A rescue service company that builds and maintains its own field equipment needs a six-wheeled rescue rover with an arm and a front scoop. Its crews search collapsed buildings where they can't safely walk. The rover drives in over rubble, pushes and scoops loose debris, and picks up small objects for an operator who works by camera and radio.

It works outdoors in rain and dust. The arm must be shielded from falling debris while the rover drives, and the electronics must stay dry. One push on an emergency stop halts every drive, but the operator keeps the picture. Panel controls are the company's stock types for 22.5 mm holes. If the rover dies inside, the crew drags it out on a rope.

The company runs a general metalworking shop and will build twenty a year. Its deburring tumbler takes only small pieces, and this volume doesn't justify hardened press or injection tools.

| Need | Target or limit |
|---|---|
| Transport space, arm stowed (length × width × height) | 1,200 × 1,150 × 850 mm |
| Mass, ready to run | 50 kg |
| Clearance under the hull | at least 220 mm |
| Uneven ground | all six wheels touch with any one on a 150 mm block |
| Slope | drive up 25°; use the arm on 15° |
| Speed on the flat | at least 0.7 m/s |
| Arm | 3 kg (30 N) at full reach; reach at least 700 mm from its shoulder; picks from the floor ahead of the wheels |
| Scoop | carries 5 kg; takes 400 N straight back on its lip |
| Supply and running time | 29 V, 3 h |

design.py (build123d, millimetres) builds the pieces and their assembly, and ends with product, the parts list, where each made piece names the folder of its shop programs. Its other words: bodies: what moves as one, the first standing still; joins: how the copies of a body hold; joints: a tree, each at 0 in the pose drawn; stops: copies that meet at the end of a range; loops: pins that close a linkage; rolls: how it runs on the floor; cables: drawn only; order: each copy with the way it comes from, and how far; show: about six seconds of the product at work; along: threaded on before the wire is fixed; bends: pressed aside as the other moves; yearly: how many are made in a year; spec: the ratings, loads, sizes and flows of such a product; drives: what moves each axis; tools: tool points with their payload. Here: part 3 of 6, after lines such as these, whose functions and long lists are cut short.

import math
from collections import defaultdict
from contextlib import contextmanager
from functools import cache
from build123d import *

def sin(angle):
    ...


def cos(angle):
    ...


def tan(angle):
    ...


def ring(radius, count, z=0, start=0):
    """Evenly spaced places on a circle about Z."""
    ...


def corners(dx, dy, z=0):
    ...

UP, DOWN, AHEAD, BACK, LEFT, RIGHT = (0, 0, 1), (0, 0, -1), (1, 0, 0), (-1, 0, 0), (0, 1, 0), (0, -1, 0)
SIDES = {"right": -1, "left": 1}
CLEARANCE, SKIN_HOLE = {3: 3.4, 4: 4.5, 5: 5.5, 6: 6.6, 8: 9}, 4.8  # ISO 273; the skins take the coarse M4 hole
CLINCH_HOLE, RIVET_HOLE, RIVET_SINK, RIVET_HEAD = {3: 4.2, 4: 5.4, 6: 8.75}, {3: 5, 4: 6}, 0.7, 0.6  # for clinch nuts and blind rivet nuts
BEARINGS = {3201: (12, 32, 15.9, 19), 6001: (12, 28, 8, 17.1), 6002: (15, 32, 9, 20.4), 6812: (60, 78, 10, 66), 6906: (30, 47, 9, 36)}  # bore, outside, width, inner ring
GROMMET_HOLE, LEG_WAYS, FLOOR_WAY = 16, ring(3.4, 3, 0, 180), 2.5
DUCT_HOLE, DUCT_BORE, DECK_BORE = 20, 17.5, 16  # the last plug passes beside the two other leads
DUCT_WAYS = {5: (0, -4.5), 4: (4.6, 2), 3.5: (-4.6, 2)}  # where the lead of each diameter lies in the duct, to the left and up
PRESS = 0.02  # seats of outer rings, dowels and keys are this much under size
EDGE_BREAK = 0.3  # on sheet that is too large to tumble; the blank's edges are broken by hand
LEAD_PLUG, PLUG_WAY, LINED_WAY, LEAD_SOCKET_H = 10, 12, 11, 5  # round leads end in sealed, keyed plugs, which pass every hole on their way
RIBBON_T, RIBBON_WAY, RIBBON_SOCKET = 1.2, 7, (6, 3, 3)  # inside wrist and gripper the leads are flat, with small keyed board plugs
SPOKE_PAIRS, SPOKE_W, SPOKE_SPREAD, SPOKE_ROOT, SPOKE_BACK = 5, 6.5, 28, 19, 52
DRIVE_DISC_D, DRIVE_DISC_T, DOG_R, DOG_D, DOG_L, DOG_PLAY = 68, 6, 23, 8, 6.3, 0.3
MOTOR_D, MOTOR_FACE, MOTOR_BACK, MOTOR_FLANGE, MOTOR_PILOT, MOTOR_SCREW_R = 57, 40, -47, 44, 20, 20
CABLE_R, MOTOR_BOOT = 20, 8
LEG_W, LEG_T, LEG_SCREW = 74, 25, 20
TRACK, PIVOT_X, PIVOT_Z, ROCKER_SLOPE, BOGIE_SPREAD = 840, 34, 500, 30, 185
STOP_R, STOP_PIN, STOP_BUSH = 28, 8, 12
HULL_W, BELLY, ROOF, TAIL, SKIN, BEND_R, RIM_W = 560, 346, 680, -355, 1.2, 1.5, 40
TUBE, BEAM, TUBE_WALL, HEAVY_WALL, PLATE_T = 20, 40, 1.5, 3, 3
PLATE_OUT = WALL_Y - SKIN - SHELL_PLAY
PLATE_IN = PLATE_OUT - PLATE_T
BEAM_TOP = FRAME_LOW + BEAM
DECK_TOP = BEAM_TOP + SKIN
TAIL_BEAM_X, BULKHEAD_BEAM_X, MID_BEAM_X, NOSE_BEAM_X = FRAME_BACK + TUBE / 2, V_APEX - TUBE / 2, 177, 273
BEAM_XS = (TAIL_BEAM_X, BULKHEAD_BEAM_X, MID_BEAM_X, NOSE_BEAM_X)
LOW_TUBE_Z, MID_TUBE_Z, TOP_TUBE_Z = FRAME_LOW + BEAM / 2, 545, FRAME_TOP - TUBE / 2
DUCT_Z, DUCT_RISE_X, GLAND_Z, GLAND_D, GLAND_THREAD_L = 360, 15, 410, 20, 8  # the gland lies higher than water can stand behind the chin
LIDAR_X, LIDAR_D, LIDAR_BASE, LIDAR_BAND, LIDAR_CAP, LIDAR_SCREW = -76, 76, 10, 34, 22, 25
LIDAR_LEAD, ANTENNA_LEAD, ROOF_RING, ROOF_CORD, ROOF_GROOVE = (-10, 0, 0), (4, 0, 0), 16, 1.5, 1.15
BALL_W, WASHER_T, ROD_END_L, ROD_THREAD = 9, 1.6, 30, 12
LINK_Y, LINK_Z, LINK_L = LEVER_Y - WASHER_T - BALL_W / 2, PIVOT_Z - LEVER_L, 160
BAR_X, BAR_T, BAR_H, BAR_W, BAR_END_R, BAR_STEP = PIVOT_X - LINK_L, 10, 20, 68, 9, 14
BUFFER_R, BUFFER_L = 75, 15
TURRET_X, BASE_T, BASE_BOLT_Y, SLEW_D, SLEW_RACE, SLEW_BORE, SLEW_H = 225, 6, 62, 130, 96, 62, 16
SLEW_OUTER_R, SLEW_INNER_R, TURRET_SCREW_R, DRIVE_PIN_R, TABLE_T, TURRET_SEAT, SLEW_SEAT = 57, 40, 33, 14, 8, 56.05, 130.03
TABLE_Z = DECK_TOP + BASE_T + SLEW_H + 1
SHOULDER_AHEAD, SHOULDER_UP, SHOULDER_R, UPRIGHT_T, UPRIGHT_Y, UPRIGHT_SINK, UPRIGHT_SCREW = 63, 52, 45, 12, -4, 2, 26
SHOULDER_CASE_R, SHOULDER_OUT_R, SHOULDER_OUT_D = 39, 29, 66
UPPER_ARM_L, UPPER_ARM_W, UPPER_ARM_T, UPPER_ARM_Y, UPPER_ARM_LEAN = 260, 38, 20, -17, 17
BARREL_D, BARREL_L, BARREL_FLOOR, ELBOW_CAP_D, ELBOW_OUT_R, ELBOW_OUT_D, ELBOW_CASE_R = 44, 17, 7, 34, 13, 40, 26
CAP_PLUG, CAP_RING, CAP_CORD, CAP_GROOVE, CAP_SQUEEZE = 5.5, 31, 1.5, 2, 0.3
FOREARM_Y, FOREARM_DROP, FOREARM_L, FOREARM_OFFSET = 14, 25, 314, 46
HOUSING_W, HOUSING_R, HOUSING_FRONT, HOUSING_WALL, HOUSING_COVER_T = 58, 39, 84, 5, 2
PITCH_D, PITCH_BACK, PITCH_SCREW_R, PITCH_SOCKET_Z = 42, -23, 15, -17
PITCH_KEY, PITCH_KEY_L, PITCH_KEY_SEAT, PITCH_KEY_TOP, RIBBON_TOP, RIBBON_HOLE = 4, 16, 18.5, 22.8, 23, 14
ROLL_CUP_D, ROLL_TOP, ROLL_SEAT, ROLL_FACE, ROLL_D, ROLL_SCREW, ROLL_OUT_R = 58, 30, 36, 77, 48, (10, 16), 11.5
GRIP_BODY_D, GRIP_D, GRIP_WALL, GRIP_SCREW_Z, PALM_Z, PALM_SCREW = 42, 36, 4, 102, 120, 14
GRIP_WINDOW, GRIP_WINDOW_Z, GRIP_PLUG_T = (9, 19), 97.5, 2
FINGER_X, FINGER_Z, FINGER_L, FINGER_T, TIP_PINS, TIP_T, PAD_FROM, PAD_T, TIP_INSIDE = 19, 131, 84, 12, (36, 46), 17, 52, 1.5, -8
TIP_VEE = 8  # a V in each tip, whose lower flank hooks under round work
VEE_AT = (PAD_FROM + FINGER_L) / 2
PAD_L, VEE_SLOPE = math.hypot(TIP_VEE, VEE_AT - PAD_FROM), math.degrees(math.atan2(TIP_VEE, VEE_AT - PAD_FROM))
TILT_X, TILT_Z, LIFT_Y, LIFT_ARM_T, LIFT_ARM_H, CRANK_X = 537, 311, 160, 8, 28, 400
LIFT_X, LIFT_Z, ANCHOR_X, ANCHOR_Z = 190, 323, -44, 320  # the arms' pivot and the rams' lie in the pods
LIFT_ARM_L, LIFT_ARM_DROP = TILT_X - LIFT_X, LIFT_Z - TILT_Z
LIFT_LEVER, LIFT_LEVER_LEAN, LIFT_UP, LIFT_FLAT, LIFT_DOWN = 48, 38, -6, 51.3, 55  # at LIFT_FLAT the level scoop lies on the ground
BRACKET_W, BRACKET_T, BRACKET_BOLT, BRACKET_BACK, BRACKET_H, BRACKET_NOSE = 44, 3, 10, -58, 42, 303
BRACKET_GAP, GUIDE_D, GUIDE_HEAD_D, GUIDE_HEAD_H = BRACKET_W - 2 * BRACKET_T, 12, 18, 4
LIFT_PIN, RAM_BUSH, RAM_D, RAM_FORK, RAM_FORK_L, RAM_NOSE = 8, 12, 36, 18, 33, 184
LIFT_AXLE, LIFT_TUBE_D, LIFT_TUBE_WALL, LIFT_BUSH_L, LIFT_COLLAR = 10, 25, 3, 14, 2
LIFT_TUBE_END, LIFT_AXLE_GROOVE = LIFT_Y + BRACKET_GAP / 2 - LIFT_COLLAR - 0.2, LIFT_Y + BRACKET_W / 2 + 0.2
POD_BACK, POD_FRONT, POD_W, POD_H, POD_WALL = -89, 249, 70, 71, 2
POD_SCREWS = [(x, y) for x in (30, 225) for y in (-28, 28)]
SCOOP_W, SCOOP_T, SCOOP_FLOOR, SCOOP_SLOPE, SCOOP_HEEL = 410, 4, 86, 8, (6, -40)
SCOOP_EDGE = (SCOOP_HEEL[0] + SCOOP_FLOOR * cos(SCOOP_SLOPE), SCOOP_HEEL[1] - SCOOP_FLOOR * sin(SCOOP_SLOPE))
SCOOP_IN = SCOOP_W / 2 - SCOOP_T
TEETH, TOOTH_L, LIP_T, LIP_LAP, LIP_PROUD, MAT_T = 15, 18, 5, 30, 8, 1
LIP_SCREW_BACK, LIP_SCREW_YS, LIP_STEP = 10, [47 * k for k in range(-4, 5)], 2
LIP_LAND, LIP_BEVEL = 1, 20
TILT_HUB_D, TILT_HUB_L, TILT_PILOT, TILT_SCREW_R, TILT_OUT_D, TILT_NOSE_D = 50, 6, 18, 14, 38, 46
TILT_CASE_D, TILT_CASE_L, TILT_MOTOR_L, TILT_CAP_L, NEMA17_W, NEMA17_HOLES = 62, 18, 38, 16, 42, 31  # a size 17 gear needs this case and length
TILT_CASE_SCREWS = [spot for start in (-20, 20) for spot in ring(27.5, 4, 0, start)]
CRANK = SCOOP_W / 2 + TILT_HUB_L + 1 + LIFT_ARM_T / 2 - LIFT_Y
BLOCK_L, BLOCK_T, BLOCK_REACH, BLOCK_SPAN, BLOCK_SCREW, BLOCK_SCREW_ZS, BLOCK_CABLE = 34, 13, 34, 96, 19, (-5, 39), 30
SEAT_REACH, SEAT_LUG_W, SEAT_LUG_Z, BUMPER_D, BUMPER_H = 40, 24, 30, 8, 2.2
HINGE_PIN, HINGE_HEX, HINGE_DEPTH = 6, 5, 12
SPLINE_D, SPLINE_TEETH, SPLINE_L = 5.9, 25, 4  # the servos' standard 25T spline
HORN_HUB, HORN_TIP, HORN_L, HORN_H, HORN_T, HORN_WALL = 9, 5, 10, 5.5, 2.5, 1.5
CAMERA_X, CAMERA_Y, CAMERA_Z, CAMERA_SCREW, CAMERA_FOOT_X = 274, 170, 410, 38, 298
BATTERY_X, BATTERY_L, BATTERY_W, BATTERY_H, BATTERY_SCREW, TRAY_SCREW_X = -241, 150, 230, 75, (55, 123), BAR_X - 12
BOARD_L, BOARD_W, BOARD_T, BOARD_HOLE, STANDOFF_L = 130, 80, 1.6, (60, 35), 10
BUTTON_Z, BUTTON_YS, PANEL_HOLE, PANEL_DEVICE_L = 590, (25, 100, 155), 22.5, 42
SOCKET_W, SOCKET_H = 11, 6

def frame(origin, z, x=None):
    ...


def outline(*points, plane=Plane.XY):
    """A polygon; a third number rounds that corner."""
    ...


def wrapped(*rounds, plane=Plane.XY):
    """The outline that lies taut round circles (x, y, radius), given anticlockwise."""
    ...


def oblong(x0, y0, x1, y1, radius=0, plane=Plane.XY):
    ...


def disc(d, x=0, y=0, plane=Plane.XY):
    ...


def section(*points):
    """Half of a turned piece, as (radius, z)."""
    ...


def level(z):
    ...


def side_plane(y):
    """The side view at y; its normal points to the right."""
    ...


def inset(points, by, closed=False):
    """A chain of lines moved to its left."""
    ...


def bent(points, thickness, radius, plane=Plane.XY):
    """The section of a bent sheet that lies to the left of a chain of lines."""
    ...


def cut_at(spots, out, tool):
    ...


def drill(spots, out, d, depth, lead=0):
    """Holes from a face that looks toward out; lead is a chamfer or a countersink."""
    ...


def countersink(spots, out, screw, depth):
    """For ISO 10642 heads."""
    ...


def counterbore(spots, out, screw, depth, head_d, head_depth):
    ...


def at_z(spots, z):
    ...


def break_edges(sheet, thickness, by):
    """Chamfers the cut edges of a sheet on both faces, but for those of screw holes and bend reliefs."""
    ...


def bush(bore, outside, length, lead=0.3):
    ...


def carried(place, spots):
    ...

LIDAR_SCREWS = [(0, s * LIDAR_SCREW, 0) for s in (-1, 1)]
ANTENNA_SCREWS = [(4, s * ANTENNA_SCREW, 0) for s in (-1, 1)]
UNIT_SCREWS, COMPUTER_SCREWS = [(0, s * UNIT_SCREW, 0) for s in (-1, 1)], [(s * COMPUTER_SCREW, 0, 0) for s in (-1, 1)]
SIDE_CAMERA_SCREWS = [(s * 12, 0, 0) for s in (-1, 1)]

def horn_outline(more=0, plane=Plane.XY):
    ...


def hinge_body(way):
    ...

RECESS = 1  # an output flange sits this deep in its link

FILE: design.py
@cache
def make_fingertip():
    with BuildPart() as tip:
        extrude(outline((TIP_INSIDE, 32, 2), (6, 32), (12, 37, 1), (7.5, VEE_AT, 12), (-3, FINGER_L, 2), (TIP_INSIDE, FINGER_L),
                        (TIP_INSIDE + TIP_VEE, VEE_AT), (TIP_INSIDE, PAD_FROM)), TIP_T / 2, both=True)
        extrude(oblong(-6.4, 30, 6.4, TIP_PINS[1] + 4.2), FINGER_T / 2 + 0.1, both=True, mode=Mode.SUBTRACT)
        drill([(0, y, TIP_T / 2) for y in TIP_PINS], UP, 3.3, TIP_T)
    return tip.part


@cache
def make_finger_pad():
    with BuildPart() as pad:
        extrude(oblong(1, 1 - TIP_T / 2, PAD_L, TIP_T / 2 - 1, 2), PAD_T)
    return pad.part


# ---------------------------------------------------------------- scoop
# With the teeth on the ground, 400 N on the lip asks 129 N m of the lift, or 1350 N of each ram, and 17 N m of the tilt (52 with the teeth plumb under its axis).
# The rams' peak of 530 N on the middle tooth bends the edge 1.7 mm, with 160 MPa in the lip and 60 in the pan beside its welds.
def lever_pin(lift=0):
    """Where the actuator meets the lift arm, from the arm's pivot."""
    return (LIFT_LEVER * sin(LIFT_LEVER_LEAN - lift), -LIFT_LEVER * cos(LIFT_LEVER_LEAN - lift))


def ram_length(lift=0):
    return math.dist((ANCHOR_X - LIFT_X, ANCHOR_Z - LIFT_Z), lever_pin(lift))


def lift_arm(s, edge_break):
    """About its pivot."""
    half, edge, mid, crank = LIFT_ARM_H / 2, LIFT_ARM_T / 2, -LIFT_ARM_DROP, CRANK_X - LIFT_X
    path = [(-30, 0), (crank, 0), (crank, s * CRANK), (LIFT_ARM_L + 40, s * CRANK)]
    with BuildPart() as arm:
        with BuildSketch(Plane.XZ):
            add(wrapped((0, 0, 18), (*lever_pin(), 11), (70, mid - half, 0), (70, mid + half, 0)))
            add(oblong(20, mid - half, LIFT_ARM_L, mid + half))
            add(wrapped((LIFT_ARM_L, mid, TILT_CASE_D / 2 + 2), (LIFT_ARM_L - 55, mid + half, 0), (LIFT_ARM_L - 55, mid - half, 0)))
        extrude(amount=2 * CRANK, both=True)
        extrude(bent(inset(path, -edge), LIFT_ARM_T, 1.5 * LIFT_ARM_T), 60, both=True, mode=Mode.INTERSECT)
        break_edges(arm, LIFT_ARM_T, edge_break)
        drill([(0, edge, 0)], LEFT, LIFT_TUBE_D + 0.2, LIFT_ARM_T)
        drill([(lever_pin()[0], edge, lever_pin()[1])], LEFT, RAM_BUSH - PRESS, LIFT_ARM_T)
        drill([(LIFT_ARM_L, s * CRANK + edge, mid)], LEFT, TILT_NOSE_D + 0.3, LIFT_ARM_T)
        drill([(LIFT_ARM_L + x, s * CRANK + edge, mid + z) for x, z, _ in TILT_CASE_SCREWS], LEFT, 3, LIFT_ARM_T)
    return arm.part


@cache
def make_right_lift_arm(edge_break=EDGE_BREAK):
    return lift_arm(-1, edge_break)


@cache
def make_left_lift_arm(edge_break=EDGE_BREAK):
    return lift_arm(1, edge_break)


@cache
def make_lift_tube():
    """It is welded through both arms, so that they rise as one and share a blow on one corner."""
    return bush(LIFT_TUBE_D - 2 * LIFT_TUBE_WALL, LIFT_TUBE_D, 2 * LIFT_TUBE_END, lead=0)

def lift_bracket(s, edge_break):
    """A channel under two beams that holds both the arm's pivot and the ram's, so that the ram's force stays within it. z = 0 is the hull's belly."""
    half, pivot, eye, front, notch = BRACKET_W / 2, LIFT_Z - BELLY, TILT_Z - BELLY, NOSE_BEAM_X + TUBE / 2, LIFT_TUBE_D / 2 + 1
    with BuildPart() as bracket:
        with BuildSketch(Plane.XZ):
            add(outline((BRACKET_BACK, 0), (BRACKET_BACK, -BRACKET_H, 6), (front, -BRACKET_H), (front, 0)))
            add(wrapped((BRACKET_NOSE, eye, 13), (front, -8, 0), (POD_FRONT + 1, -8, 0), (POD_FRONT + 1, eye - 18, 0), (BRACKET_NOSE - 24, eye - 18, 0)))
        extrude(amount=half, both=True)
        extrude(bent([(half, -60), (half, 0), (-half, 0), (-half, -60)], BRACKET_T, BRACKET_T, Plane.YZ), BRACKET_NOSE + 20, both=True, mode=Mode.INTERSECT)
        extrude(wrapped((LIFT_X, pivot, notch), (LIFT_X, -60, notch), plane=Plane.XZ), s * half, mode=Mode.SUBTRACT)  # for the lift tube
        break_edges(bracket, BRACKET_T, edge_break)
        drill([(LIFT_X, s * half, pivot)], (0, s, 0), LIFT_AXLE + 0.05, BRACKET_T)
        for x, z, d in ((ANCHOR_X, ANCHOR_Z - BELLY, LIFT_PIN), (BRACKET_NOSE - 35, eye + 2, 20), (BRACKET_NOSE, eye, GUIDE_D + 0.3)):
            drill([(x, half, z)], LEFT, d, BRACKET_W)
        drill([(x, k * BRACKET_BOLT, 0) for x in (BULKHEAD_BEAM_X, NOSE_BEAM_X) for k in (-1, 1)], UP, CLINCH_HOLE[6], BRACKET_T)
    return bracket.part


@cache
def make_right_lift_bracket(edge_break=EDGE_BREAK):
    return lift_bracket(-1, edge_break)


@cache
def make_left_lift_bracket(edge_break=EDGE_BREAK):
    return lift_bracket(1, edge_break)


@cache
def make_guide_button():
    """Two of these steady a raised arm between the cheeks of its bracket; z = 0 is the cheek's outer face."""
    r, head, tip = GUIDE_D / 2, GUIDE_HEAD_D / 2, (LIFT_ARM_T - BRACKET_W) / 2 + 1
    with BuildPart() as button:
        revolve(section((0, tip), (r - 2, tip), (r, tip + 2), (r, 0), (head, 0), (head, GUIDE_HEAD_H, 2), (0, GUIDE_HEAD_H)), Axis.Z)
    return button.part


def clevis_pin(grip, land=0):
    """land: a length under the head that is pressed in."""
    r, groove, tight = LIFT_PIN / 2 - 0.015, -grip - 0.2, LIFT_PIN / 2 + 0.025
    neck = [(tight, 0), (tight, 0.5 - land), (r, -land)] if land else [(r, 0)]
    with BuildPart() as pin:
        revolve(section((0, 3), (6, 3), (7, 2), (7, 0), *neck, (r, groove), (3, groove), (3, groove - 0.8), (r, groove - 0.8), (r, groove - 2.5),
                        (r - 0.5, groove - 3), (0, groove - 3)), Axis.Z)
    return pin.part


@cache
def make_lift_pin():
    """It stands fast in the bracket's thin cheek, so that the ram's eye turns on it."""
    return clevis_pin(BRACKET_W, BRACKET_T)


@cache
def make_ram_pin():
    return clevis_pin(RAM_FORK)


@cache
def make_lift_axle():
    """Bright bar, grooved at both ends for DIN 6799 clips of 8."""
    r, groove = LIFT_AXLE / 2, LIFT_AXLE_GROOVE
    end = [(r, groove), (4, groove), (4, groove + 1.1), (r, groove + 1.1), (r, groove + 3), (r - 0.5, groove + 3.5), (0, groove + 3.5)]
    with BuildPart() as axle:
        revolve(section(*[(x, -z) for x, z in end[::-1]], *end), Axis.Z)
    return axle.part


@cache
def make_lift_bush():
    """z = 0 is the lift tube's end."""
    seat, bore, collar = LIFT_TUBE_D / 2 - LIFT_TUBE_WALL - 0.1, LIFT_AXLE / 2 + 0.05, LIFT_TUBE_D / 2 - 1
    with BuildPart() as part:
        revolve(section((bore, -LIFT_BUSH_L), (seat - 0.5, -LIFT_BUSH_L), (seat, 0.5 - LIFT_BUSH_L), (seat, 0), (collar, 0), (collar, LIFT_COLLAR),
                        (bore, LIFT_COLLAR)), Axis.Z)
    return part.part


@cache
def make_belly_pod():
    """z = 0 is the hull's belly. Its underside is open where arm and ram swing down."""
    half, w, notch = POD_W / 2, POD_WALL, LIFT_TUBE_D / 2 + 1
    with BuildPart() as pod:
        extrude(outline((POD_BACK, 0), (POD_BACK, -POD_H, 12), (POD_FRONT, -POD_H, 3), (POD_FRONT, 0), plane=Plane.XZ), half, both=True)
        extrude(outline((POD_BACK + w, 1), (POD_BACK + w, w - POD_H, 10), (POD_FRONT - w, w - POD_H, 1), (POD_FRONT - w, 1), plane=Plane.XZ), half - w,
                both=True, mode=Mode.SUBTRACT)
        with Locations(*[(x, y, -1.5) for x, y in POD_SCREWS]):
            Box(16, 11, 3)
        drill(at_z(POD_SCREWS, 0), UP, SKIN_HOLE, 3)
        drill(at_z(POD_SCREWS, -POD_H), DOWN, 9, w)  # for the driver, and as drains
        extrude(oblong(50, -RAM_D / 2 - 1, POD_FRONT + 10, RAM_D / 2 + 1, 6, level(-POD_H)), POD_H, mode=Mode.SUBTRACT)
        extrude(oblong(POD_FRONT - 5, -BRACKET_W / 2 - 0.5, POD_FRONT + 1, BRACKET_W / 2 + 0.5), -BRACKET_H - 1, mode=Mode.SUBTRACT)
        extrude(wrapped((LIFT_X, LIFT_Z - BELLY, notch), (LIFT_X, 0, notch), plane=Plane.XZ), half, both=True, mode=Mode.SUBTRACT)
        extrude(wrapped((-69, -56, 2), (-3, -56, 2), plane=Plane.XZ), half, both=True, mode=Mode.SUBTRACT)
    return pod.part


SCOOP_BROW, SCOOP_BACK = (26, 57), -24
LIP_AT = frame((SCOOP_EDGE[0], 0, SCOOP_EDGE[1]), (sin(SCOOP_SLOPE), 0, cos(SCOOP_SLOPE)), (cos(SCOOP_SLOPE), 0, -sin(SCOOP_SLOPE)))
LIP_SCREWS = [(-LIP_SCREW_BACK, y, SCOOP_T) for y in LIP_SCREW_YS]


@cache
def make_scoop_pan(edge_break=EDGE_BREAK):
    """About the tilt axis."""
    with BuildPart() as pan:
        extrude(bent([SCOOP_BROW, (SCOOP_BACK, 27), (SCOOP_BACK, -19), SCOOP_HEEL, SCOOP_EDGE], SCOOP_T, 4, Plane.XZ), SCOOP_IN, both=True)
        break_edges(pan, SCOOP_T, edge_break)
        countersink(carried(LIP_AT, LIP_SCREWS), Plane(LIP_AT).z_dir, 4, SCOOP_T)
    return pan.part


@cache
def make_scoop_side():
    """It stands on the lip's end, and a step behind the lip takes its push."""
    step = -LIP_LAP - 0.1
    toe = [(x, z) for x, _, z in carried(LIP_AT, [(step, 0, -LIP_STEP), (step, 0, 0), (4, 0, 0), (4, 0, SCOOP_T + 1.5)])]
    with BuildPart() as side:
        extrude(outline((SCOOP_BROW[0] + 1, SCOOP_BROW[1] + 2, 1), (SCOOP_BACK - 1, 28, 5), (SCOOP_BACK - 1, -37.5, 5), *toe[:3], (*toe[3], 1), (66, -8, 60)),
                SCOOP_T)
        drill([(0, 0, 0)], DOWN, TILT_PILOT + 0.3, SCOOP_T)
        drill(ring(TILT_SCREW_R, 6), DOWN, CLEARANCE[5], SCOOP_T)
    return side.part


@cache
def make_scoop_lip(edge_break=EDGE_BREAK):
    """A wear part that runs through under both sides; the liner over its screws is renewed with it."""
    half = SCOOP_W / 2
    pitch, tip = 2 * half / TEETH, LIP_PROUD + TOOTH_L
    teeth = [corner for k in range(TEETH) for y in [pitch * (k + 0.5) - half] for corner in ((LIP_PROUD, y - 8), (tip, y - 2.5), (tip, y + 2.5),
            (LIP_PROUD, y + 8))]
    with BuildPart() as lip:
        extrude(outline((-LIP_LAP, -half), (LIP_PROUD, -half, 1), *teeth, (LIP_PROUD, half, 1), (-LIP_LAP, half)), -LIP_T)
        extrude(outline((tip, LIP_LAND - LIP_T), (tip, 0), (tip - (LIP_T - LIP_LAND) / tan(LIP_BEVEL), 0), plane=Plane.XZ), half, both=True, mode=Mode.SUBTRACT)
        if edge_break:
            flanks = [face for face in lip.faces() if abs(face.normal_at().Z) < 0.01]
            chamfer([edge for face in flanks for edge in face.edges().filter_by(Axis.Z, reverse=True)], edge_break)
        drill(at_z(LIP_SCREWS, -LIP_T), DOWN, 4, LIP_T, lead=EDGE_BREAK)
    return lip.part


@cache
def make_scoop_mat():
    """A slick liner, so that rubble slides in and out."""
    with BuildPart() as mat:
        extrude(oblong(4 - SCOOP_FLOOR, 4 - SCOOP_IN, -1, SCOOP_IN - 4, 2), MAT_T)
    return mat.part


@cache
def make_tilt_hub():
    """It centres the scoop's side on the gear's output flange; z runs outward from the side."""
    r = TILT_HUB_D / 2
    with BuildPart() as hub:
        revolve(section((0, -SCOOP_T), (TILT_PILOT / 2 - 0.5, -SCOOP_T), (TILT_PILOT / 2, 0.5 - SCOOP_T), (TILT_PILOT / 2, 0), (r, 0), (r, TILT_HUB_L - 1),
                        (r - 1, TILT_HUB_L), (0, TILT_HUB_L)), Axis.Z)
        drill([(0, 0, TILT_HUB_L)], UP, TILT_OUT_D + 0.1, RECESS)
        drill([(0, 0, TILT_HUB_L)], UP, 12, TILT_HUB_L + SCOOP_T)
        drill(ring(TILT_SCREW_R, 6), DOWN, CLEARANCE[5], TILT_HUB_L)
    return hub.part


# ---------------------------------------------------------------- bought parts
def shank(d, length, top=0):
    lead = min(0.12 * d, 0.6)
    return [(0, -length), (d / 2 - lead, -length), (d / 2, lead - length), (d / 2, top)]


def screw(profile, key=0, top=0, depth=0):
    with BuildPart() as part:
        revolve(section(*profile), Axis.Z)
        if key:
            with BuildSketch(level(top)):
                RegularPolygon(key / 2, 6, major_radius=False)
            extrude(amount=-depth, mode=Mode.SUBTRACT)
    return part.part


@cache
def make_cap_screw(d, length):
    head, key = {3: (5.5, 2.5), 4: (7, 3), 5: (8.5, 4), 6: (10, 5), 8: (13, 6)}[d]
    return screw([*shank(d, length), (head / 2, 0), (head / 2, 0.9 * d), (0.45 * head, d), (0, d)], key, d, 0.55 * d)


@cache
def make_sunk_screw(d, length):
    return screw([*shank(d, length, -0.62 * d), (1.12 * d, 0), (0, 0)], {3: 2, 4: 2.5, 5: 3, 6: 4}[d], 0, 0.44 * d)


@cache
def make_button_screw(d, length):
    head, key = {3: (5.7, 2), 4: (7.6, 2.5), 5: (9.5, 3), 6: (10.5, 4)}[d]
    return screw([*shank(d, length), (head / 2, 0), (head / 2, 0.08 * d), (0.42 * head, 0.3 * d), (0.24 * head, 0.55 * d), (0, 0.55 * d)], key, 0.55 * d,
                 0.35 * d)


@cache
def make_dowel(d, length):
    with BuildPart() as pin:
        extrude(disc(d), length)
        chamfer(pin.edges().filter_by(GeomType.CIRCLE), 0.1 * d)
    return pin.part


@cache
def make_ram_bush():
    return bush(LIFT_PIN + 0.03, RAM_BUSH, LIFT_ARM_T)


def plain_nut(d, flats, height, insert=0):
    with BuildPart() as nut:
        with BuildSketch():
            RegularPolygon(flats / 2, 6, major_radius=False)
        extrude(amount=height)
        if insert:
            extrude(disc(0.92 * flats), height + insert)
        drill([(0, 0, 0)], DOWN, d, height + insert)
    return nut.part


@cache
def make_lock_nut():
    return plain_nut(8, 13, 6.8, 2.4)


@cache
def make_thin_nut():
    return plain_nut(6, 10, 3)


@cache
def make_antenna_nut():
    return plain_nut(3, 5.5, 2.4, 1.6)


@cache
def make_clinch_nut(d):
    (body, height), shank_r = {3: (3.15, 1.5), 4: (3.95, 2), 6: (5.5, 4.1)}[d], CLINCH_HOLE[d] / 2
    with BuildPart() as nut:
        revolve(section((d / 2, -0.9), (shank_r, -0.9), (shank_r, 0), (body, 0), (body, height), (d / 2, height)), Axis.Z)
    return nut.part


RIVET_BODY = 7  # of a blind rivet nut, behind the wall; the last 5 are threaded


def rivet_nut(d, wall, *head):
    """As set, with its bulge behind the wall."""
    r, end = RIVET_HOLE[d] / 2, -wall - RIVET_BODY
    with BuildPart() as nut:
        revolve(section((d / 2, end), (r, end), (r, -wall - 1.2), (r + 1, -wall - 1), (r + 1, -wall), (r, -wall), *head, (d / 2 + 0.2, head[-1][1]),
                        (d / 2 + 0.2, end + 5), (d / 2, end + 5)), Axis.Z)
    return nut.part


SUNK_HEAD = ((RIVET_HOLE[4] / 2, -RIVET_SINK), (RIVET_HOLE[4] / 2 + RIVET_SINK, 0))


@cache
def make_rivet_nut():
    return rivet_nut(4, TUBE_WALL, *SUNK_HEAD)


@cache
def make_long_rivet_nut():
    return rivet_nut(4, HEAVY_WALL, *SUNK_HEAD)


@cache
def make_roof_rivet_nut():
    return rivet_nut(3, TUBE_WALL, (RIVET_HOLE[3] / 2, 0), (4, 0), (4, RIVET_HEAD))


@cache
def make_cap_ring():
    with BuildPart() as part:
        Torus((CAP_RING + CAP_CORD) / 2, CAP_CORD / 2)
    return part.part


@cache
def make_panel_nut():
    return plain_nut(22, 27, 4)


@cache
def make_washer(d):
    return bush(d + 0.4, 2 * d, WASHER_T, lead=0)


def e_clip(groove, thickness):
    with BuildPart() as clip:
        add(bush(groove, 2 * groove, thickness, lead=0))
        extrude(outline((0, -0.43 * groove), (1.2 * groove, -0.53 * groove), (1.2 * groove, 0.53 * groove), (0, 0.43 * groove)), thickness, mode=Mode.SUBTRACT)
    return clip.part


@cache
def make_pin_clip():
    return e_clip(6, 0.7)


@cache
def make_axle_clip():
    return e_clip(8, 1)


@cache
def make_post_clip():
    return e_clip(10, 1.2)


@cache
def make_duct_bush():
    r = DUCT_HOLE / 2
    with BuildPart() as part:
        revolve(section((DUCT_BORE / 2, -TUBE - 2), (r - 0.3, -TUBE - 2), (r + 0.3, -TUBE - 0.2), (r - 0.1, -TUBE - 0.2), (r - 0.1, 0), (r + 0.8, 0),
                        (r + 0.8, 1.5), (DUCT_BORE / 2, 1.5)), Axis.Z)
    return part.part


@cache
def make_bulkhead_gland():
    """It is closed round the leads once their plugs are through the bare hole; its cap squeezes the insert on them."""
    r = GLAND_D / 2
    with BuildPart() as gland:
        revolve(section((0, -GLAND_THREAD_L), (r, -GLAND_THREAD_L), (r, 0), (r + 2, 0), (r + 2, 1), (r, 1), (r, 9), (r + 1.5, 9), (r + 1.5, 24, 5), (0, 24)), Axis.Z)
        for z, height in ((1, 4), (9, 8)):
            with BuildSketch(level(z)):
                RegularPolygon(r + 2.5, 6, major_radius=False)
            extrude(amount=height)
        for d, spot in DUCT_WAYS.items():
            drill([(*spot, 24)], UP, d, 24 + GLAND_THREAD_L)
    return gland.part


@cache
def make_gland_nut():
    return plain_nut(GLAND_D, 26, 5)


@cache
def make_standoff():
    return bush(3, CLINCH_HOLE[3], STANDOFF_L, lead=0)


@cache
def make_key(width, height, length):
    with BuildPart() as key:
        with BuildSketch():
            SlotOverall(length, width)
        extrude(amount=height)
    return key.part


@cache
def make_inner_ring(size):
    bore, _, width, split = BEARINGS[size]
    return bush(bore, split, width, lead=0)


@cache
def make_outer_ring(size):
    _, outside, width, split = BEARINGS[size]
    return bush(split + 0.6, outside, width)


def grommet_with(ways, d, hole=GROMMET_HOLE):
    r = hole / 2
    with BuildPart() as part:
        revolve(section((0, -SKIN - 1.5), (r - 0.3, -SKIN - 1.5), (r + 0.5, -SKIN - 0.5), (r + 0.5, -SKIN), (r, -SKIN), (r, 0), (r + 2.5, 0), (r + 2.5, 2),
                        (0, 2)), Axis.Z)
        drill(at_z(ways, 2), UP, d, 10)
    return part.part


@cache
def make_grommet():
    return grommet_with([(0, 0)], DECK_BORE, DUCT_HOLE)


@cache
def make_drain_valve():
    """Its lips part to let water and air out."""
    with BuildPart() as valve:
        add(grommet_with([(0, 0)], 8))
        extrude(outline((-5, 2), (5, 2), (0.8, 10), (-0.8, 10), plane=Plane.XZ), 5, both=True)
        extrude(outline((-3, 2), (3, 2), (0, 8), plane=Plane.XZ), 2.5, both=True, mode=Mode.SUBTRACT)
    return valve.part


@cache
def make_leg_grommet():
    return grommet_with(LEG_WAYS, 5)


@cache
def make_floor_grommet():
    return grommet_with([(0, s * FLOOR_WAY) for s in (-1, 1)], 4)


@cache
def make_split_grommet():
    return bush(8, LINED_WAY + 0.3, 5)


@cache
def make_buffer():
    return bush(STOP_PIN, STOP_BUSH, BUFFER_L, lead=0)


@cache
def make_stop_bush():
    return bush(STOP_PIN - 0.2, STOP_BUSH, LEG_T + 6, lead=0)


@cache
def make_rod_end():
    """ISO 12240-4, series K, M6 female."""
    with BuildPart() as end:
        extrude(disc(20), 3.35, both=True)
        extrude(disc(10, plane=Plane.YZ.offset(12)), ROD_END_L - 12)
        extrude(oblong(0, -4, 13, 4), 3.35, both=True)
        Sphere(6.4, mode=Mode.SUBTRACT)
        drill([(ROD_END_L, 0, 0)], AHEAD, 6, ROD_THREAD + 2)
    return end.part


@cache
def make_rod_end_ball():
    with BuildPart() as ball:
        Sphere(6.35)
        Box(20, 20, BALL_W, mode=Mode.INTERSECT)
        drill([(0, 0, BALL_W)], UP, 6, 2 * BALL_W)
    return ball.part


TIE_ROD_L = LINK_L - 2 * (ROD_END_L - ROD_THREAD)


@cache
def make_tie_rod():
    return screw([*shank(6, TIE_ROD_L), (0, 0)])


def lead_sockets(spots, out):
    """Round sockets with a key, for plugs of LEAD_PLUG."""
    for spot in spots:
        face = Plane(frame(spot, out))
        extrude(disc(LEAD_PLUG, plane=face.offset(-1)), LEAD_SOCKET_H + 1)
        extrude(disc(LEAD_PLUG - 3, plane=face.offset(LEAD_SOCKET_H)), -1, mode=Mode.SUBTRACT)
        extrude(oblong(-0.7, 2.5, 0.7, 4, plane=face.offset(LEAD_SOCKET_H)), -1)


def ribbon_socket(x, y, z):
    """It hangs from a face at z."""
    width, depth, height = RIBBON_SOCKET
    extrude(outline((x - width / 2, y - depth / 2), (x + width / 2, y - depth / 2), (x + width / 2, y + depth / 2 - 1), (x + width / 2 - 1, y + depth / 2),
                    (x - width / 2, y + depth / 2), plane=level(z)), -height)


@cache
def make_wheel_motor():
    """From its back: driver and encoder, brake, motor, gearbox. Its lead is moulded in, and has its one plug at the fuse block."""
    r, pilot = MOTOR_D / 2, MOTOR_PILOT / 2 - 0.02
    with BuildPart() as motor:
        revolve(section((0, MOTOR_BACK - 2), (pilot, MOTOR_BACK - 2), (pilot, MOTOR_BACK), (r, MOTOR_BACK), (r, -34), (r - 1, -34), (r - 1, -12), (r, -12),
                        (r, MOTOR_FACE - 1), (r - 1, MOTOR_FACE), (0, MOTOR_FACE)), Axis.Z)
        drill([(0, 0, MOTOR_FACE)], UP, 35.06, 10.05)
        drill(ring(MOTOR_SCREW_R, 4, MOTOR_BACK, 45), DOWN, 4, 10)
        extrude(disc(8, 0, CABLE_R, level(MOTOR_BACK)), -MOTOR_BOOT, taper=7)
    return motor.part


@cache
def make_wheel_motor_shaft():
    r = MOTOR_D / 2 - 0.5
    with BuildPart() as shaft:
        revolve(section((0, MOTOR_FACE - 10), (17.5, MOTOR_FACE - 10), (17.5, MOTOR_FACE + 0.3), (r, MOTOR_FACE + 0.3), (r, MOTOR_FLANGE), (0, MOTOR_FLANGE)),
                Axis.Z)
        with BuildSketch(level(MOTOR_FLANGE)):
            with PolarLocations(DOG_R, SPOKE_PAIRS, 180):
                Circle(DOG_D / 2)
        extrude(amount=DOG_L)
        chamfer(shaft.edges().group_by(Axis.Z)[-1], 0.6)
    return shaft.part


def output_flange(d, face, back, bore):
    """An actuator's turning part: a flange that lies 6 deep in the case, on a hollow shaft."""
    with BuildPart() as part:
        revolve(section((bore / 2, back), (bore / 2 + 2, back), (bore / 2 + 2, -6), (d / 2, -6), (d / 2, face - 0.5), (d / 2 - 0.5, face), (bore / 2, face)),
                Axis.Z)
    return part.part


def output_room(d, top, back, bore):
    drill([(0, 0, top)], UP, d + 0.1, top + 6.05)
    drill([(0, 0, top)], UP, bore + 4.1, top - back)


TURRET_FACE, SHOULDER_FACE = TABLE_Z - DECK_TOP, UPRIGHT_Y - UPPER_ARM_Y + RECESS
ELBOW_FACE = HOUSING_WALL + FOREARM_Y - HOUSING_W / 2 - UPPER_ARM_Y + RECESS
TURRET_BACK, SHOULDER_BACK, SHOULDER_GEAR, ELBOW_BACK, ELBOW_D = -22, -80, -38, -59, 70
SHOULDER_SOCKETS, ELBOW_SOCKETS = [(-18, -14, 0), (-20, 14, 0)], [(27, ELBOW_BACK + 24), (45, -26)]  # supply in and out
TURRET_SOCKET, PITCH_SOCKET = (0, -28, -14), (-PITCH_D / 2, 0, PITCH_SOCKET_Z)


@cache
def make_turret_actuator():
    with BuildPart() as case:
        revolve(section((0, TURRET_BACK), (28, TURRET_BACK), (28, -6), (36.5, -6), (36.5, 0), (28, 0), (28, TURRET_FACE - 4), (0, TURRET_FACE - 4)), Axis.Z)
        output_room(40, TURRET_FACE, TURRET_BACK, 12)
        drill(ring(TURRET_SCREW_R, 6, 0, 30), UP, 3, 6)
        lead_sockets([TURRET_SOCKET], RIGHT)
    return case.part


@cache
def make_turret_output():
    with BuildPart() as part:
        add(output_flange(40, TURRET_FACE, TURRET_BACK, 12))
        drill(ring(DRIVE_PIN_R, 2, TURRET_FACE), UP, 5.08, 7, lead=0.3)
    return part.part


@cache
def make_slewing_ring():
    with BuildPart() as part:
        add(bush(SLEW_RACE + 0.1, SLEW_D, SLEW_H, lead=0.8))
        revolve(section((SLEW_RACE / 2, SLEW_H / 2 - 3), (SLEW_RACE / 2 + 3.05, SLEW_H / 2), (SLEW_RACE / 2, SLEW_H / 2 + 3)), Axis.Z, mode=Mode.SUBTRACT)
        counterbore(ring(SLEW_OUTER_R, 6, SLEW_H, 30), UP, 5, SLEW_H, 9, 5.5)
    return part.part


@cache
def make_slewing_race():
    r = SLEW_RACE / 2
    with BuildPart() as part:
        revolve(section((SLEW_BORE / 2, 1), (r, 1), (r, SLEW_H / 2 - 2.95), (r + 2.95, SLEW_H / 2), (r, SLEW_H / 2 + 2.95), (r, SLEW_H + 1),
                        (SLEW_BORE / 2, SLEW_H + 1)), Axis.Z)
        drill(ring(SLEW_INNER_R, 4, SLEW_H + 1, 45), UP, 5, SLEW_H)
    return part.part


@cache
def make_shoulder_actuator():
    nose = SHOULDER_OUT_D / 2 + 1.48
    with BuildPart() as case:
        revolve(section((0, SHOULDER_BACK), (33, SHOULDER_BACK), (35, SHOULDER_BACK + 2), (35, SHOULDER_GEAR), (43, SHOULDER_GEAR), (43, 0), (nose, 0),
                        (nose, 6), (0, 6)), Axis.Z)
        output_room(SHOULDER_OUT_D, 6, SHOULDER_BACK, 12)
        drill(ring(SHOULDER_CASE_R, 6), UP, CLEARANCE[4], -SHOULDER_GEAR)
        lead_sockets(at_z(SHOULDER_SOCKETS, SHOULDER_BACK), DOWN)
    return case.part


@cache
def make_shoulder_output():
    with BuildPart() as part:
        add(output_flange(SHOULDER_OUT_D, SHOULDER_FACE, SHOULDER_BACK, 12))
        drill(ring(SHOULDER_OUT_R, 12, SHOULDER_FACE, 15), UP, 4, 11)
    return part.part


@cache
def make_elbow_actuator():
    r, nose = ELBOW_D / 2, ELBOW_OUT_D / 2 + 1.48
    with BuildPart() as case:
        revolve(section((0, ELBOW_BACK), (r - 1, ELBOW_BACK), (r, ELBOW_BACK + 1), (r, 0), (nose, 0), (nose, 3), (0, 3)), Axis.Z)
        output_room(ELBOW_OUT_D, 3, ELBOW_BACK, PLUG_WAY)
        drill(ring(ELBOW_CASE_R, 6), UP, 3, 9)
        for angle, z in ELBOW_SOCKETS:
            lead_sockets(ring(r, 1, z, angle), (cos(angle), sin(angle), 0))
    return case.part


@cache
def make_elbow_output():
    with BuildPart() as part:
        add(output_flange(ELBOW_OUT_D, ELBOW_FACE, ELBOW_BACK, PLUG_WAY))
        drill(ring(ELBOW_OUT_R, 8, ELBOW_FACE), UP, 4, 11)
    return part.part


PITCH_OUTS = [(s * cos(30), 0, -sin(30)) for s in (-1, 1)]


@cache
def make_pitch_actuator():
    """It stands still between the cheeks, and its barrel turns round it; a slip ring takes power and CAN from its socket to the barrel's ribbon."""
    with BuildPart() as case:
        revolve(section((0, PITCH_BACK), (PITCH_D / 2 - 0.5, PITCH_BACK), (PITCH_D / 2, PITCH_BACK + 0.5), (PITCH_D / 2, -11), (12, -11), (12, 15), (5.99, 15),
                        (5.99, 23.5), (5.5, 24), (0, 24)), Axis.Z)
        drill(ring(PITCH_SCREW_R, 3, PITCH_BACK), DOWN, 3, 8)
        lead_sockets([PITCH_SOCKET], BACK)
    return case.part


@cache
def make_pitch_barrel():
    """In the tool's frame."""
    with BuildPart() as barrel:
        revolve(outline((12.03, -10.9), (PITCH_D / 2, -10.9), (PITCH_D / 2, 19), (6.03, 19), (6.03, 15.05), (12.03, 15.05)), Axis.Y)
        for out in PITCH_OUTS:
            drill([Vector(out) * PITCH_D / 2], out, 3, 7)
        with BuildSketch(level(-PITCH_KEY_SEAT)):
            SlotOverall(PITCH_KEY_L, PITCH_KEY - PRESS, rotation=90)
        extrude(amount=-PITCH_KEY, mode=Mode.SUBTRACT)
    return barrel.part


ROLL_CASE = ROLL_FACE - 5


@cache
def make_roll_actuator():
    with BuildPart() as case:
        extrude(disc(ROLL_D, plane=level(ROLL_SEAT)), ROLL_CASE - ROLL_SEAT)
        drill([(0, 0, ROLL_CASE)], UP, 32.06, 6.05)
        drill(corners(*ROLL_SCREW, ROLL_SEAT), DOWN, 3, 8)
        ribbon_socket(0, 0, ROLL_SEAT)
    return case.part


@cache
def make_roll_output():
    with BuildPart() as part:
        extrude(disc(32, plane=level(ROLL_CASE - 6)), ROLL_FACE - ROLL_CASE + 6)
        extrude(disc(7.95, plane=level(ROLL_FACE)), 2)
        drill(ring(ROLL_OUT_R, 4, ROLL_FACE, 45), UP, 3, 8)
    return part.part


GRIP_BACK, GRIP_SOCKET = ROLL_FACE + GRIP_WALL + 5, (0, GRIP_D / 2 - 2.5, GRIP_WINDOW_Z + GRIP_WINDOW[1] / 2 - 1)


@cache
def make_grip_actuator():
    """The roll unit's ribbon lies in a groove along it as it slides in, and is plugged on through the body's window."""
    with BuildPart() as case:
        extrude(disc(GRIP_D, plane=level(GRIP_BACK)), PALM_Z - GRIP_BACK)
        extrude(oblong(-RIBBON_WAY / 2, GRIP_SOCKET[1] - 2, RIBBON_WAY / 2, GRIP_D, plane=level(GRIP_BACK)), GRIP_SOCKET[2] - GRIP_BACK, mode=Mode.SUBTRACT)
        ribbon_socket(*GRIP_SOCKET)
        drill([(0, 0, PALM_Z)], UP, 10.06, 24)
        drill([(0, s * PALM_SCREW, PALM_Z) for s in (-1, 1)], UP, 3, 7)
        for s in (-1, 1):
            drill([(s * GRIP_D / 2, 0, GRIP_SCREW_Z)], (s, 0, 0), 3, 7)
    return case.part


@cache
def make_grip_rod():
    with BuildPart() as rod:
        extrude(disc(10, plane=level(PALM_Z - 21)), FINGER_Z + 4 - PALM_Z + 21)
        extrude(oblong(-6, -3.2, 6, 3.2, plane=level(FINGER_Z - 7.5)), 20, mode=Mode.SUBTRACT)
        drill([(0, 5, FINGER_Z)], LEFT, 3 - PRESS, 10)
    return rod.part


RAM_SOCKET, RAM_ROD_BACK = (RAM_D / 2 + 5, 0, 30), 170


@cache
def make_lift_actuator():
    """z runs from the rear eye toward the rod, and x points down."""
    r = RAM_D / 2
    with BuildPart() as case:
        revolve(section((0, 14), (r - 2, 14), (r, 16), (r, 140), (11, 147), (11, RAM_NOSE), (0, RAM_NOSE)), Axis.Z)
        extrude(wrapped((0, 0, 9), (9, 15, 0), (-9, 15, 0), plane=Plane.XZ), BRACKET_GAP / 2 - 0.2, both=True)
        extrude(oblong(r - 3, -6, r + 11, 6, 2, level(RAM_SOCKET[2])), 16)
        lead_sockets([RAM_SOCKET], DOWN)
        drill([(0, BRACKET_GAP / 2, 0)], LEFT, LIFT_PIN + 0.02, BRACKET_GAP)
        drill([(0, 0, RAM_NOSE)], UP, 12.06, RAM_NOSE - RAM_ROD_BACK + ram_length() - ram_length(LIFT_DOWN))
    return case.part


@cache
def make_lift_rod():
    eye = ram_length()
    with BuildPart() as rod:
        extrude(disc(12, plane=level(RAM_ROD_BACK)), eye - RAM_FORK_L - RAM_ROD_BACK)
        extrude(wrapped((0, eye, 8), (-6.5, eye - RAM_FORK_L - 5, 0), (6.5, eye - RAM_FORK_L - 5, 0), plane=Plane.XZ), RAM_FORK / 2, both=True)
        extrude(oblong(-9, -LIFT_ARM_T / 2 - 0.2, 9, LIFT_ARM_T / 2 + 0.2, plane=level(eye - RAM_FORK_L)), 50, mode=Mode.SUBTRACT)
        drill([(0, RAM_FORK / 2, eye)], LEFT, LIFT_PIN + 0.02, RAM_FORK)
    return rod.part


TILT_FACE, TILT_SOCKET = -LIFT_ARM_T - 1 - RECESS, (-NEMA17_W / 2, 0, TILT_CASE_L + TILT_MOTOR_L - 9)


@cache
def make_tilt_motor():
    """A flat strain wave gear with a crossed roller bearing, and its NEMA 17 motor; z runs outward from the lift arm."""
    half, nose = NEMA17_W / 2, 0.5 - LIFT_ARM_T
    with BuildPart() as motor:
        revolve(section((0, nose), (TILT_NOSE_D / 2 - 0.5, nose), (TILT_NOSE_D / 2, nose + 0.5), (TILT_NOSE_D / 2, 0), (TILT_CASE_D / 2, 0),
                        (TILT_CASE_D / 2, TILT_CASE_L - 0.5), (TILT_CASE_D / 2 - 0.5, TILT_CASE_L), (0, TILT_CASE_L)), Axis.Z)
        extrude(oblong(-half, -half, half, half, 4, level(TILT_CASE_L)), TILT_MOTOR_L)
        drill([(0, 0, nose)], DOWN, TILT_OUT_D + 0.06, 1.05 - nose)
        drill(TILT_CASE_SCREWS, DOWN, CLEARANCE[3], TILT_CASE_L)
        lead_sockets([TILT_SOCKET], BACK)
    return motor.part


@cache
def make_tilt_motor_cap():
    """It holds the brake and the encoder."""
    half, start = NEMA17_W / 2, TILT_CASE_L + TILT_MOTOR_L
    with BuildPart() as cap:
        extrude(oblong(-half, -half, half, half, 4, level(start)), TILT_CAP_L)
        drill(corners(NEMA17_HOLES / 2, NEMA17_HOLES / 2, start + TILT_CAP_L), UP, 6, 1)
    return cap.part


@cache
def make_tilt_shaft():
    with BuildPart() as shaft:
        extrude(disc(TILT_OUT_D, plane=level(TILT_FACE)), 1 - TILT_FACE)
        chamfer(shaft.edges().sort_by(Axis.Z)[0], 0.3)
        drill(ring(TILT_SCREW_R, 6, TILT_FACE), DOWN, 5, 10)
    return shaft.part


@cache
def make_cover_servo():
    """A wing servo: it lies flat on two lugs, with its motor beside its spur gears and its shaft at one edge."""
    with BuildPart() as servo:
        add(hinge_body(-1))
        extrude(oblong(-BLOCK_T / 2, -BLOCK_REACH, 0.3 - BLOCK_T / 2, -BLOCK_T / 2, plane=level(-HINGE_DEPTH)), -0.5, mode=Mode.SUBTRACT)
    return servo.part


@cache
def make_flap_bumper():
    with BuildPart() as bumper:
        extrude(disc(BUMPER_D), -BUMPER_H)
    return bumper.part


def spline(d, plane=Plane.XY):
    tips, roots = ring(d / 2, SPLINE_TEETH), ring(d / 2 - 0.3, SPLINE_TEETH, 0, 180 / SPLINE_TEETH)
    return outline(*[corner for tooth in zip(tips, roots) for corner in tooth], plane=plane)


@cache
def make_servo_shaft():
    """z = 0 is where the horn begins."""
    with BuildPart() as shaft:
        extrude(disc(HINGE_PIN), -HINGE_DEPTH - 0.5)
        extrude(spline(SPLINE_D), SPLINE_L)
        drill([(0, 0, SPLINE_L)], UP, 3, 6)
    return shaft.part


@cache
def make_servo_horn():
    with BuildPart() as horn:
        extrude(disc(HORN_HUB), HORN_H)
        extrude(horn_outline(plane=level(HORN_H)), -HORN_T)
        extrude(spline(SPLINE_D + 0.02), SPLINE_L, mode=Mode.SUBTRACT)
        drill([(0, 0, HORN_H)], UP, 3.2, HORN_H)
        drill([(0, HORN_L, HORN_H)], UP, 2, HORN_T)
    return horn.part


def sealed_lead(spot):
    """A socket that reaches through the roof, inside the groove of an O-ring."""
    cut_at([spot], UP, bush(ROOF_RING - 0.4, ROOF_RING + 2 * ROOF_CORD + 0.6, ROOF_GROOVE, lead=0))
    lead_sockets([spot], DOWN)


@cache
def make_roof_ring():
    with BuildPart() as part:
        Torus((ROOF_RING + ROOF_CORD) / 2, ROOF_CORD / 2)
    return part.part

@cache
def make_lidar_base():
    with BuildPart() as base:
        extrude(disc(LIDAR_D), LIDAR_BASE)
        extrude(oblong(-4, 3, 8, 7, 1, side_plane(2 - LIDAR_D / 2)), 3, mode=Mode.SUBTRACT)  # its status lamp
        drill(LIDAR_SCREWS, DOWN, 4, 8)
        sealed_lead(LIDAR_LEAD)
    return base.part


@cache
def make_lidar_window():
    with BuildPart() as window:
        extrude(disc(LIDAR_D - 1, plane=level(LIDAR_BASE)), LIDAR_BAND)
    return window.part


@cache
def make_lidar_cap():
    with BuildPart() as cap:
        extrude(disc(LIDAR_D, plane=level(LIDAR_BASE + LIDAR_BAND)), LIDAR_CAP)
        fillet(cap.edges().sort_by(Axis.Z)[-1], 3)
    return cap.part


@cache
def make_antenna_base():
    with BuildPart() as base:
        extrude(outline((-30, 0), (30, 0), (30, 19), (0, 26, 20), (-30, 26, 4), plane=Plane.YZ), 17, both=True)
        counterbore(at_z(ANTENNA_SCREWS, 26), UP, 3, 26, 6, 22)
        add(make_antenna_blade(), mode=Mode.SUBTRACT)
        sealed_lead(ANTENNA_LEAD)
    return base.part


@cache
def make_antenna_blade():
    with BuildPart() as blade:
        extrude(wrapped((14, 30, 0), (22, 76, 13), (-14, 30, 0), plane=level(5)), 12)
        fillet(blade.edges().group_by(Axis.Z)[-1].filter_by(lambda e: e.center().Y > 31), 4)
        extrude(outline((-6, 30), (-10, 24), (10, 24), (6, 30), plane=level(7)), 8)
    return blade.part


@cache
def make_side_camera():
    with BuildPart() as camera:
        extrude(oblong(-17, -17, 17, 17, 3), -16)
        extrude(disc(14), 16)
        drill([(0, 0, 16)], UP, 9, 1, lead=0.8)
        drill(SIDE_CAMERA_SCREWS, UP, 3, 8)
    return camera.part


@cache
def make_depth_camera():
    with BuildPart() as camera:
        extrude(oblong(-50, 0, 50, 40, 4, Plane.YZ), 15, both=True)
        for s in (-1, 1):
            extrude(oblong(s * 22 - 14, 8, s * 22 + 14, 32, 2, Plane.YZ.offset(15)), -2, mode=Mode.SUBTRACT)
            drill([(13, s * 22, 20)], AHEAD, 12, 2, lead=1.5)
        drill([(0, s * CAMERA_SCREW, 0) for s in (-1, 1)], DOWN, 3, 8)
    return camera.part


def keyed_sockets(spots):
    half = SOCKET_W / 2
    for x, y, z in spots:
        extrude(outline((x - half, y - half), (x + half, y - half), (x + half, y + half - 3), (x + half - 3, y + half), (x - half, y + half), plane=level(z)),
                SOCKET_H)


def cased_unit(width, height, screws, sockets, fins=0):
    """A housing on a foot plate with two ears; its sockets stand on its lid."""
    x, y, depth = max(width / 2, screws[1][0] + 6), max(height / 2, screws[1][1] + 6), sockets[0][2]
    with BuildPart() as unit:
        extrude(oblong(-x, -y, x, y, 3), 2)
        extrude(oblong(-width / 2, -height / 2, width / 2, height / 2, 3), depth)
        if fins:
            with Locations((0, 0, depth)):
                with GridLocations((width - 10) / fins, 0, fins, 1):
                    Box(4, height - 36, 10, mode=Mode.SUBTRACT)
        keyed_sockets(sockets)
        drill(screws, DOWN, SKIN_HOLE, 2)
    return unit.part


WHEEL_SOCKETS = [*[(x, y, 30) for x in (24, -24) for y in (-27, -9, 9)], (0, 27, 30)]
SCOOP_SOCKETS = [*[(x, -30, 24) for x in (-22.5, -7.5, 7.5, 22.5)], (0, 30, 24)]
FUSE_SOCKETS = [(x, y, 30) for y in (-27, -9, 9, 27) for x in (-24, -8, 8, 24)]
CONTACTOR_SOCKETS = [(-10, -14, 36), (-10, 6, 36), (10, 22, 36)]
COMPUTER_SOCKETS = [(x, y, 36) for y in (-33, 33) for x in (-36, -12, 12, 36)]
BATTERY_SOCKETS = [(40, y, BATTERY_H) for y in (30, 60, 90)]
BATTERY_FUSE_H, BATTERY_FUSE_SCREW = 24, (16, 45, BATTERY_H)


@cache
def make_wheel_fuse_block():
    return cased_unit(70, 78, UNIT_SCREWS, WHEEL_SOCKETS)


@cache
def make_scoop_driver():
    return cased_unit(64, 78, UNIT_SCREWS, SCOOP_SOCKETS, 6)


@cache
def make_fuse_block():
    return cased_unit(70, 78, UNIT_SCREWS, FUSE_SOCKETS)


@cache
def make_contactor():
    return cased_unit(46, 66, UNIT_SCREWS, CONTACTOR_SOCKETS)


@cache
def make_computer():
    return cased_unit(100, 84, COMPUTER_SCREWS, COMPUTER_SOCKETS, 11)


@cache
def make_battery():
    with BuildPart() as pack:
        extrude(oblong(-BATTERY_L / 2, -BATTERY_W / 2, BATTERY_L / 2, BATTERY_W / 2, 8), BATTERY_H)
        fillet(pack.edges().group_by(Axis.Z)[-1], 4)
        extrude(oblong(-BATTERY_SCREW[0] - 10, -BATTERY_SCREW[1] - 7, BATTERY_SCREW[0] + 10, BATTERY_SCREW[1] + 7, 4), 2)
        keyed_sockets(BATTERY_SOCKETS)
        drill(corners(*BATTERY_SCREW), DOWN, SKIN_HOLE, 2)
        drill([BATTERY_FUSE_SCREW], UP, 4, 8)
    return pack.part


@cache
def make_battery_fuse():
    """It is plugged straight on the pack's plus and charging sockets, so that no lead is unfused."""
    (x, near, _), (_, far, _), half = *BATTERY_SOCKETS[:2], SOCKET_W / 2 + 0.2
    with BuildPart() as holder:
        extrude(oblong(x - 15, near - 13, x + 15, far + 13, 3, level(BATTERY_H)), BATTERY_FUSE_H)
        extrude(wrapped((*BATTERY_FUSE_SCREW[:2], 6), (x, BATTERY_FUSE_SCREW[1], 6), plane=level(BATTERY_H)), 2)
        for y in (near, far):
            extrude(oblong(x - half, y - half, x + half, y + half, plane=level(BATTERY_H)), SOCKET_H + 0.2, mode=Mode.SUBTRACT)
        keyed_sockets(at_z(BATTERY_SOCKETS[:2], BATTERY_H + BATTERY_FUSE_H))
        drill([BATTERY_FUSE_SCREW], DOWN, SKIN_HOLE, 2)
    return holder.part


def panel_device(*head):
    """For a panel hole of 22.5 (IEC 60947-5-1)."""
    with BuildPart() as part:
        revolve(section((0, -PANEL_DEVICE_L), (10, -PANEL_DEVICE_L), (10, -14), (11, -14), (11, 0), *head), Axis.Z)
    return part.part


@cache
def make_stop_button():
    return panel_device((15, 0), (15, 8), (10, 8), (10, 14), (20, 14), (20, 24, 7), (0, 24))


@cache
def make_main_switch():
    with BuildPart() as part:
        add(panel_device((17, 0), (17, 8), (0, 8)))
        extrude(oblong(-4, -16, 4, 16, 3, level(8)), 14)
    return part.part


@cache
def make_charging_socket():
    return panel_device((14, 0), (14, 3), (13, 3), (13, 4), (14, 4), (14, 14, 2), (0, 14))


# ---------------------------------------------------------------- where each copy sits, in the order of assembly
PLACES, BODIES, JOINS, JOINTS, LOOPS, STOPS, DRIVES, STEPS = defaultdict(list), defaultdict(list, hull=[]), [], [], [], [], [], [[]]
HOME, BY_NOSE, BY_TAIL = Location(), [(440, 0, 0)], [(-330, 0, 0)]
# Screws and red nuts in metal go in with medium-strength threadlocker; the panes' screws have a nylon patch, as threadlocker crazes polycarbonate.
STANDARDS = {"Cap screw": "ISO4762", "Sunk screw": "ISO10642", "Button screw": "ISO7380", "Dowel": "ISO2338"}


def point(place, spot=(0, 0, 0)):
    return list(carried(place, [spot])[0])


def heading(place, way=UP):
    return list(Vector(point(place, way)) - place.position)


def copy_of(piece, place, body):
    PLACES[piece].append(place)
    BODIES[body].append(f"{piece}-{len(PLACES[piece])}")
    return BODIES[body][-1]


def step(copies, place, way, travel, onward=()):
    """onward: the further moves that lead out of the hull."""
    if onward:
        STEPS[-1].append({"put": copies, "path": [list(Vector(heading(place, way)) * travel), *map(list, onward)]})
    else:
        STEPS[-1].append({"put": copies, "from": heading(place, way), "travel": travel})


def fit(piece, place, body="hull", way=UP, travel=60, onward=(), **joins):
    """Puts one copy on, from a way in its own frame; joins: press=[copies] and so on."""
    return fit_unit([(piece, place, body)], way, travel, onward, **joins)[0]


def fit_unit(parts, way=UP, travel=60, onward=(), **joins):
    copies = [copy_of(*part) for part in parts]
    step(copies, parts[0][1], way, travel, onward)
    JOINS.extend([copies[0], other, kind] for kind, others in joins.items() for other in others)
    return copies


def fasten(piece, place, spots, out, body="hull", travel=None, onward=()):
    """Screws whose heads look toward out."""
    copies = [copy_of(piece, place * frame(spot, out), body) for spot in spots]
    step(copies, place, out, travel or float(piece.rpartition("x")[2]) + 12, onward)
    return copies


def captive_nuts(piece, place, spots, out, holder):
    """A clinch nut is pressed into its sheet; a blind rivet nut is upset in its tube."""
    JOINS.extend([nut, holder, "press" if "Clinch" in piece else "stake"] for nut in fasten(piece, place, spots, out, travel=15))


def bearing(size, place, inner_body, outer_body, way=UP, travel=40, onward=(), *, outer_in):
    inner, outer = fit_unit([(f"Inner ring {size}", place, inner_body), (f"Outer ring {size}", place, outer_body)], way, travel, onward)
    JOINS.append([outer, outer_in, "press"])
    return inner


@contextmanager
def bench(name, place, way, travel, onward=()):
    """What is built aside and then put on as one."""
    STEPS.append([])
    yield
    steps = STEPS.pop()
    STEPS[-1].append({"group": name, "steps": steps})
    step(["@" + name], place, way, travel, onward)


def joint(name, kind, on, moves, place, axis, span=None, **more):
    JOINTS.append({"name": name, "type": kind, "on": on, "moves": moves, "at": point(place), "axis": list(axis), **({"range": span} if span else {}), **more})


def drive(name, by, rated, peak, speed, brake=True):
    # the rams and the grip hold by their own screw, not by a brake
    DRIVES.append({"joint": name, "by": by[:2], "rated": rated, "peak": peak, "speed": speed, "brake": brake})


def outward(s, x, y, z, x_dir=AHEAD):
    """A frame whose z points away from the rover's middle."""
    return frame((x, s * y, z), (0, s, 0), x_dir)


def cross_member(x, z):
    return frame((x, -PLATE_IN, z), UP, LEFT)


def facing_back(x, y=0, z=0):
    return frame((x, y, z), BACK, RIGHT)


# The frame is TIG welded in a jig
plates = [fit("Side plate", frame((0, -PLATE_IN, 0), RIGHT, AHEAD))]
members = [fit("Floor beam", cross_member(x, LOW_TUBE_Z), way=AHEAD, weld=plates) for x in BEAM_XS]
members += [fit("Differential beam", cross_member(BAR_X, BEAM_TOP - TUBE / 2), way=AHEAD, weld=plates)]
members += [fit("Cross tube", cross_member(x, z), way=AHEAD, weld=plates) for x,
            z in ((TAIL_BEAM_X, TOP_TUBE_Z), (BULKHEAD_BEAM_X, MID_TUBE_Z), (BULKHEAD_BEAM_X, TOP_TUBE_Z))]
plates += [fit("Side plate", frame((0, PLATE_OUT, 0), RIGHT, AHEAD), way=DOWN, weld=members)]
SPIDER_AT, SPIDERS, ROOF_BARS, TAIL_POSTS = {s: frame((PIVOT_X, s * PLATE_IN, PIVOT_Z), (0, -s, 0), AHEAD) for s in SIDES.values()}, {}, {}, {}
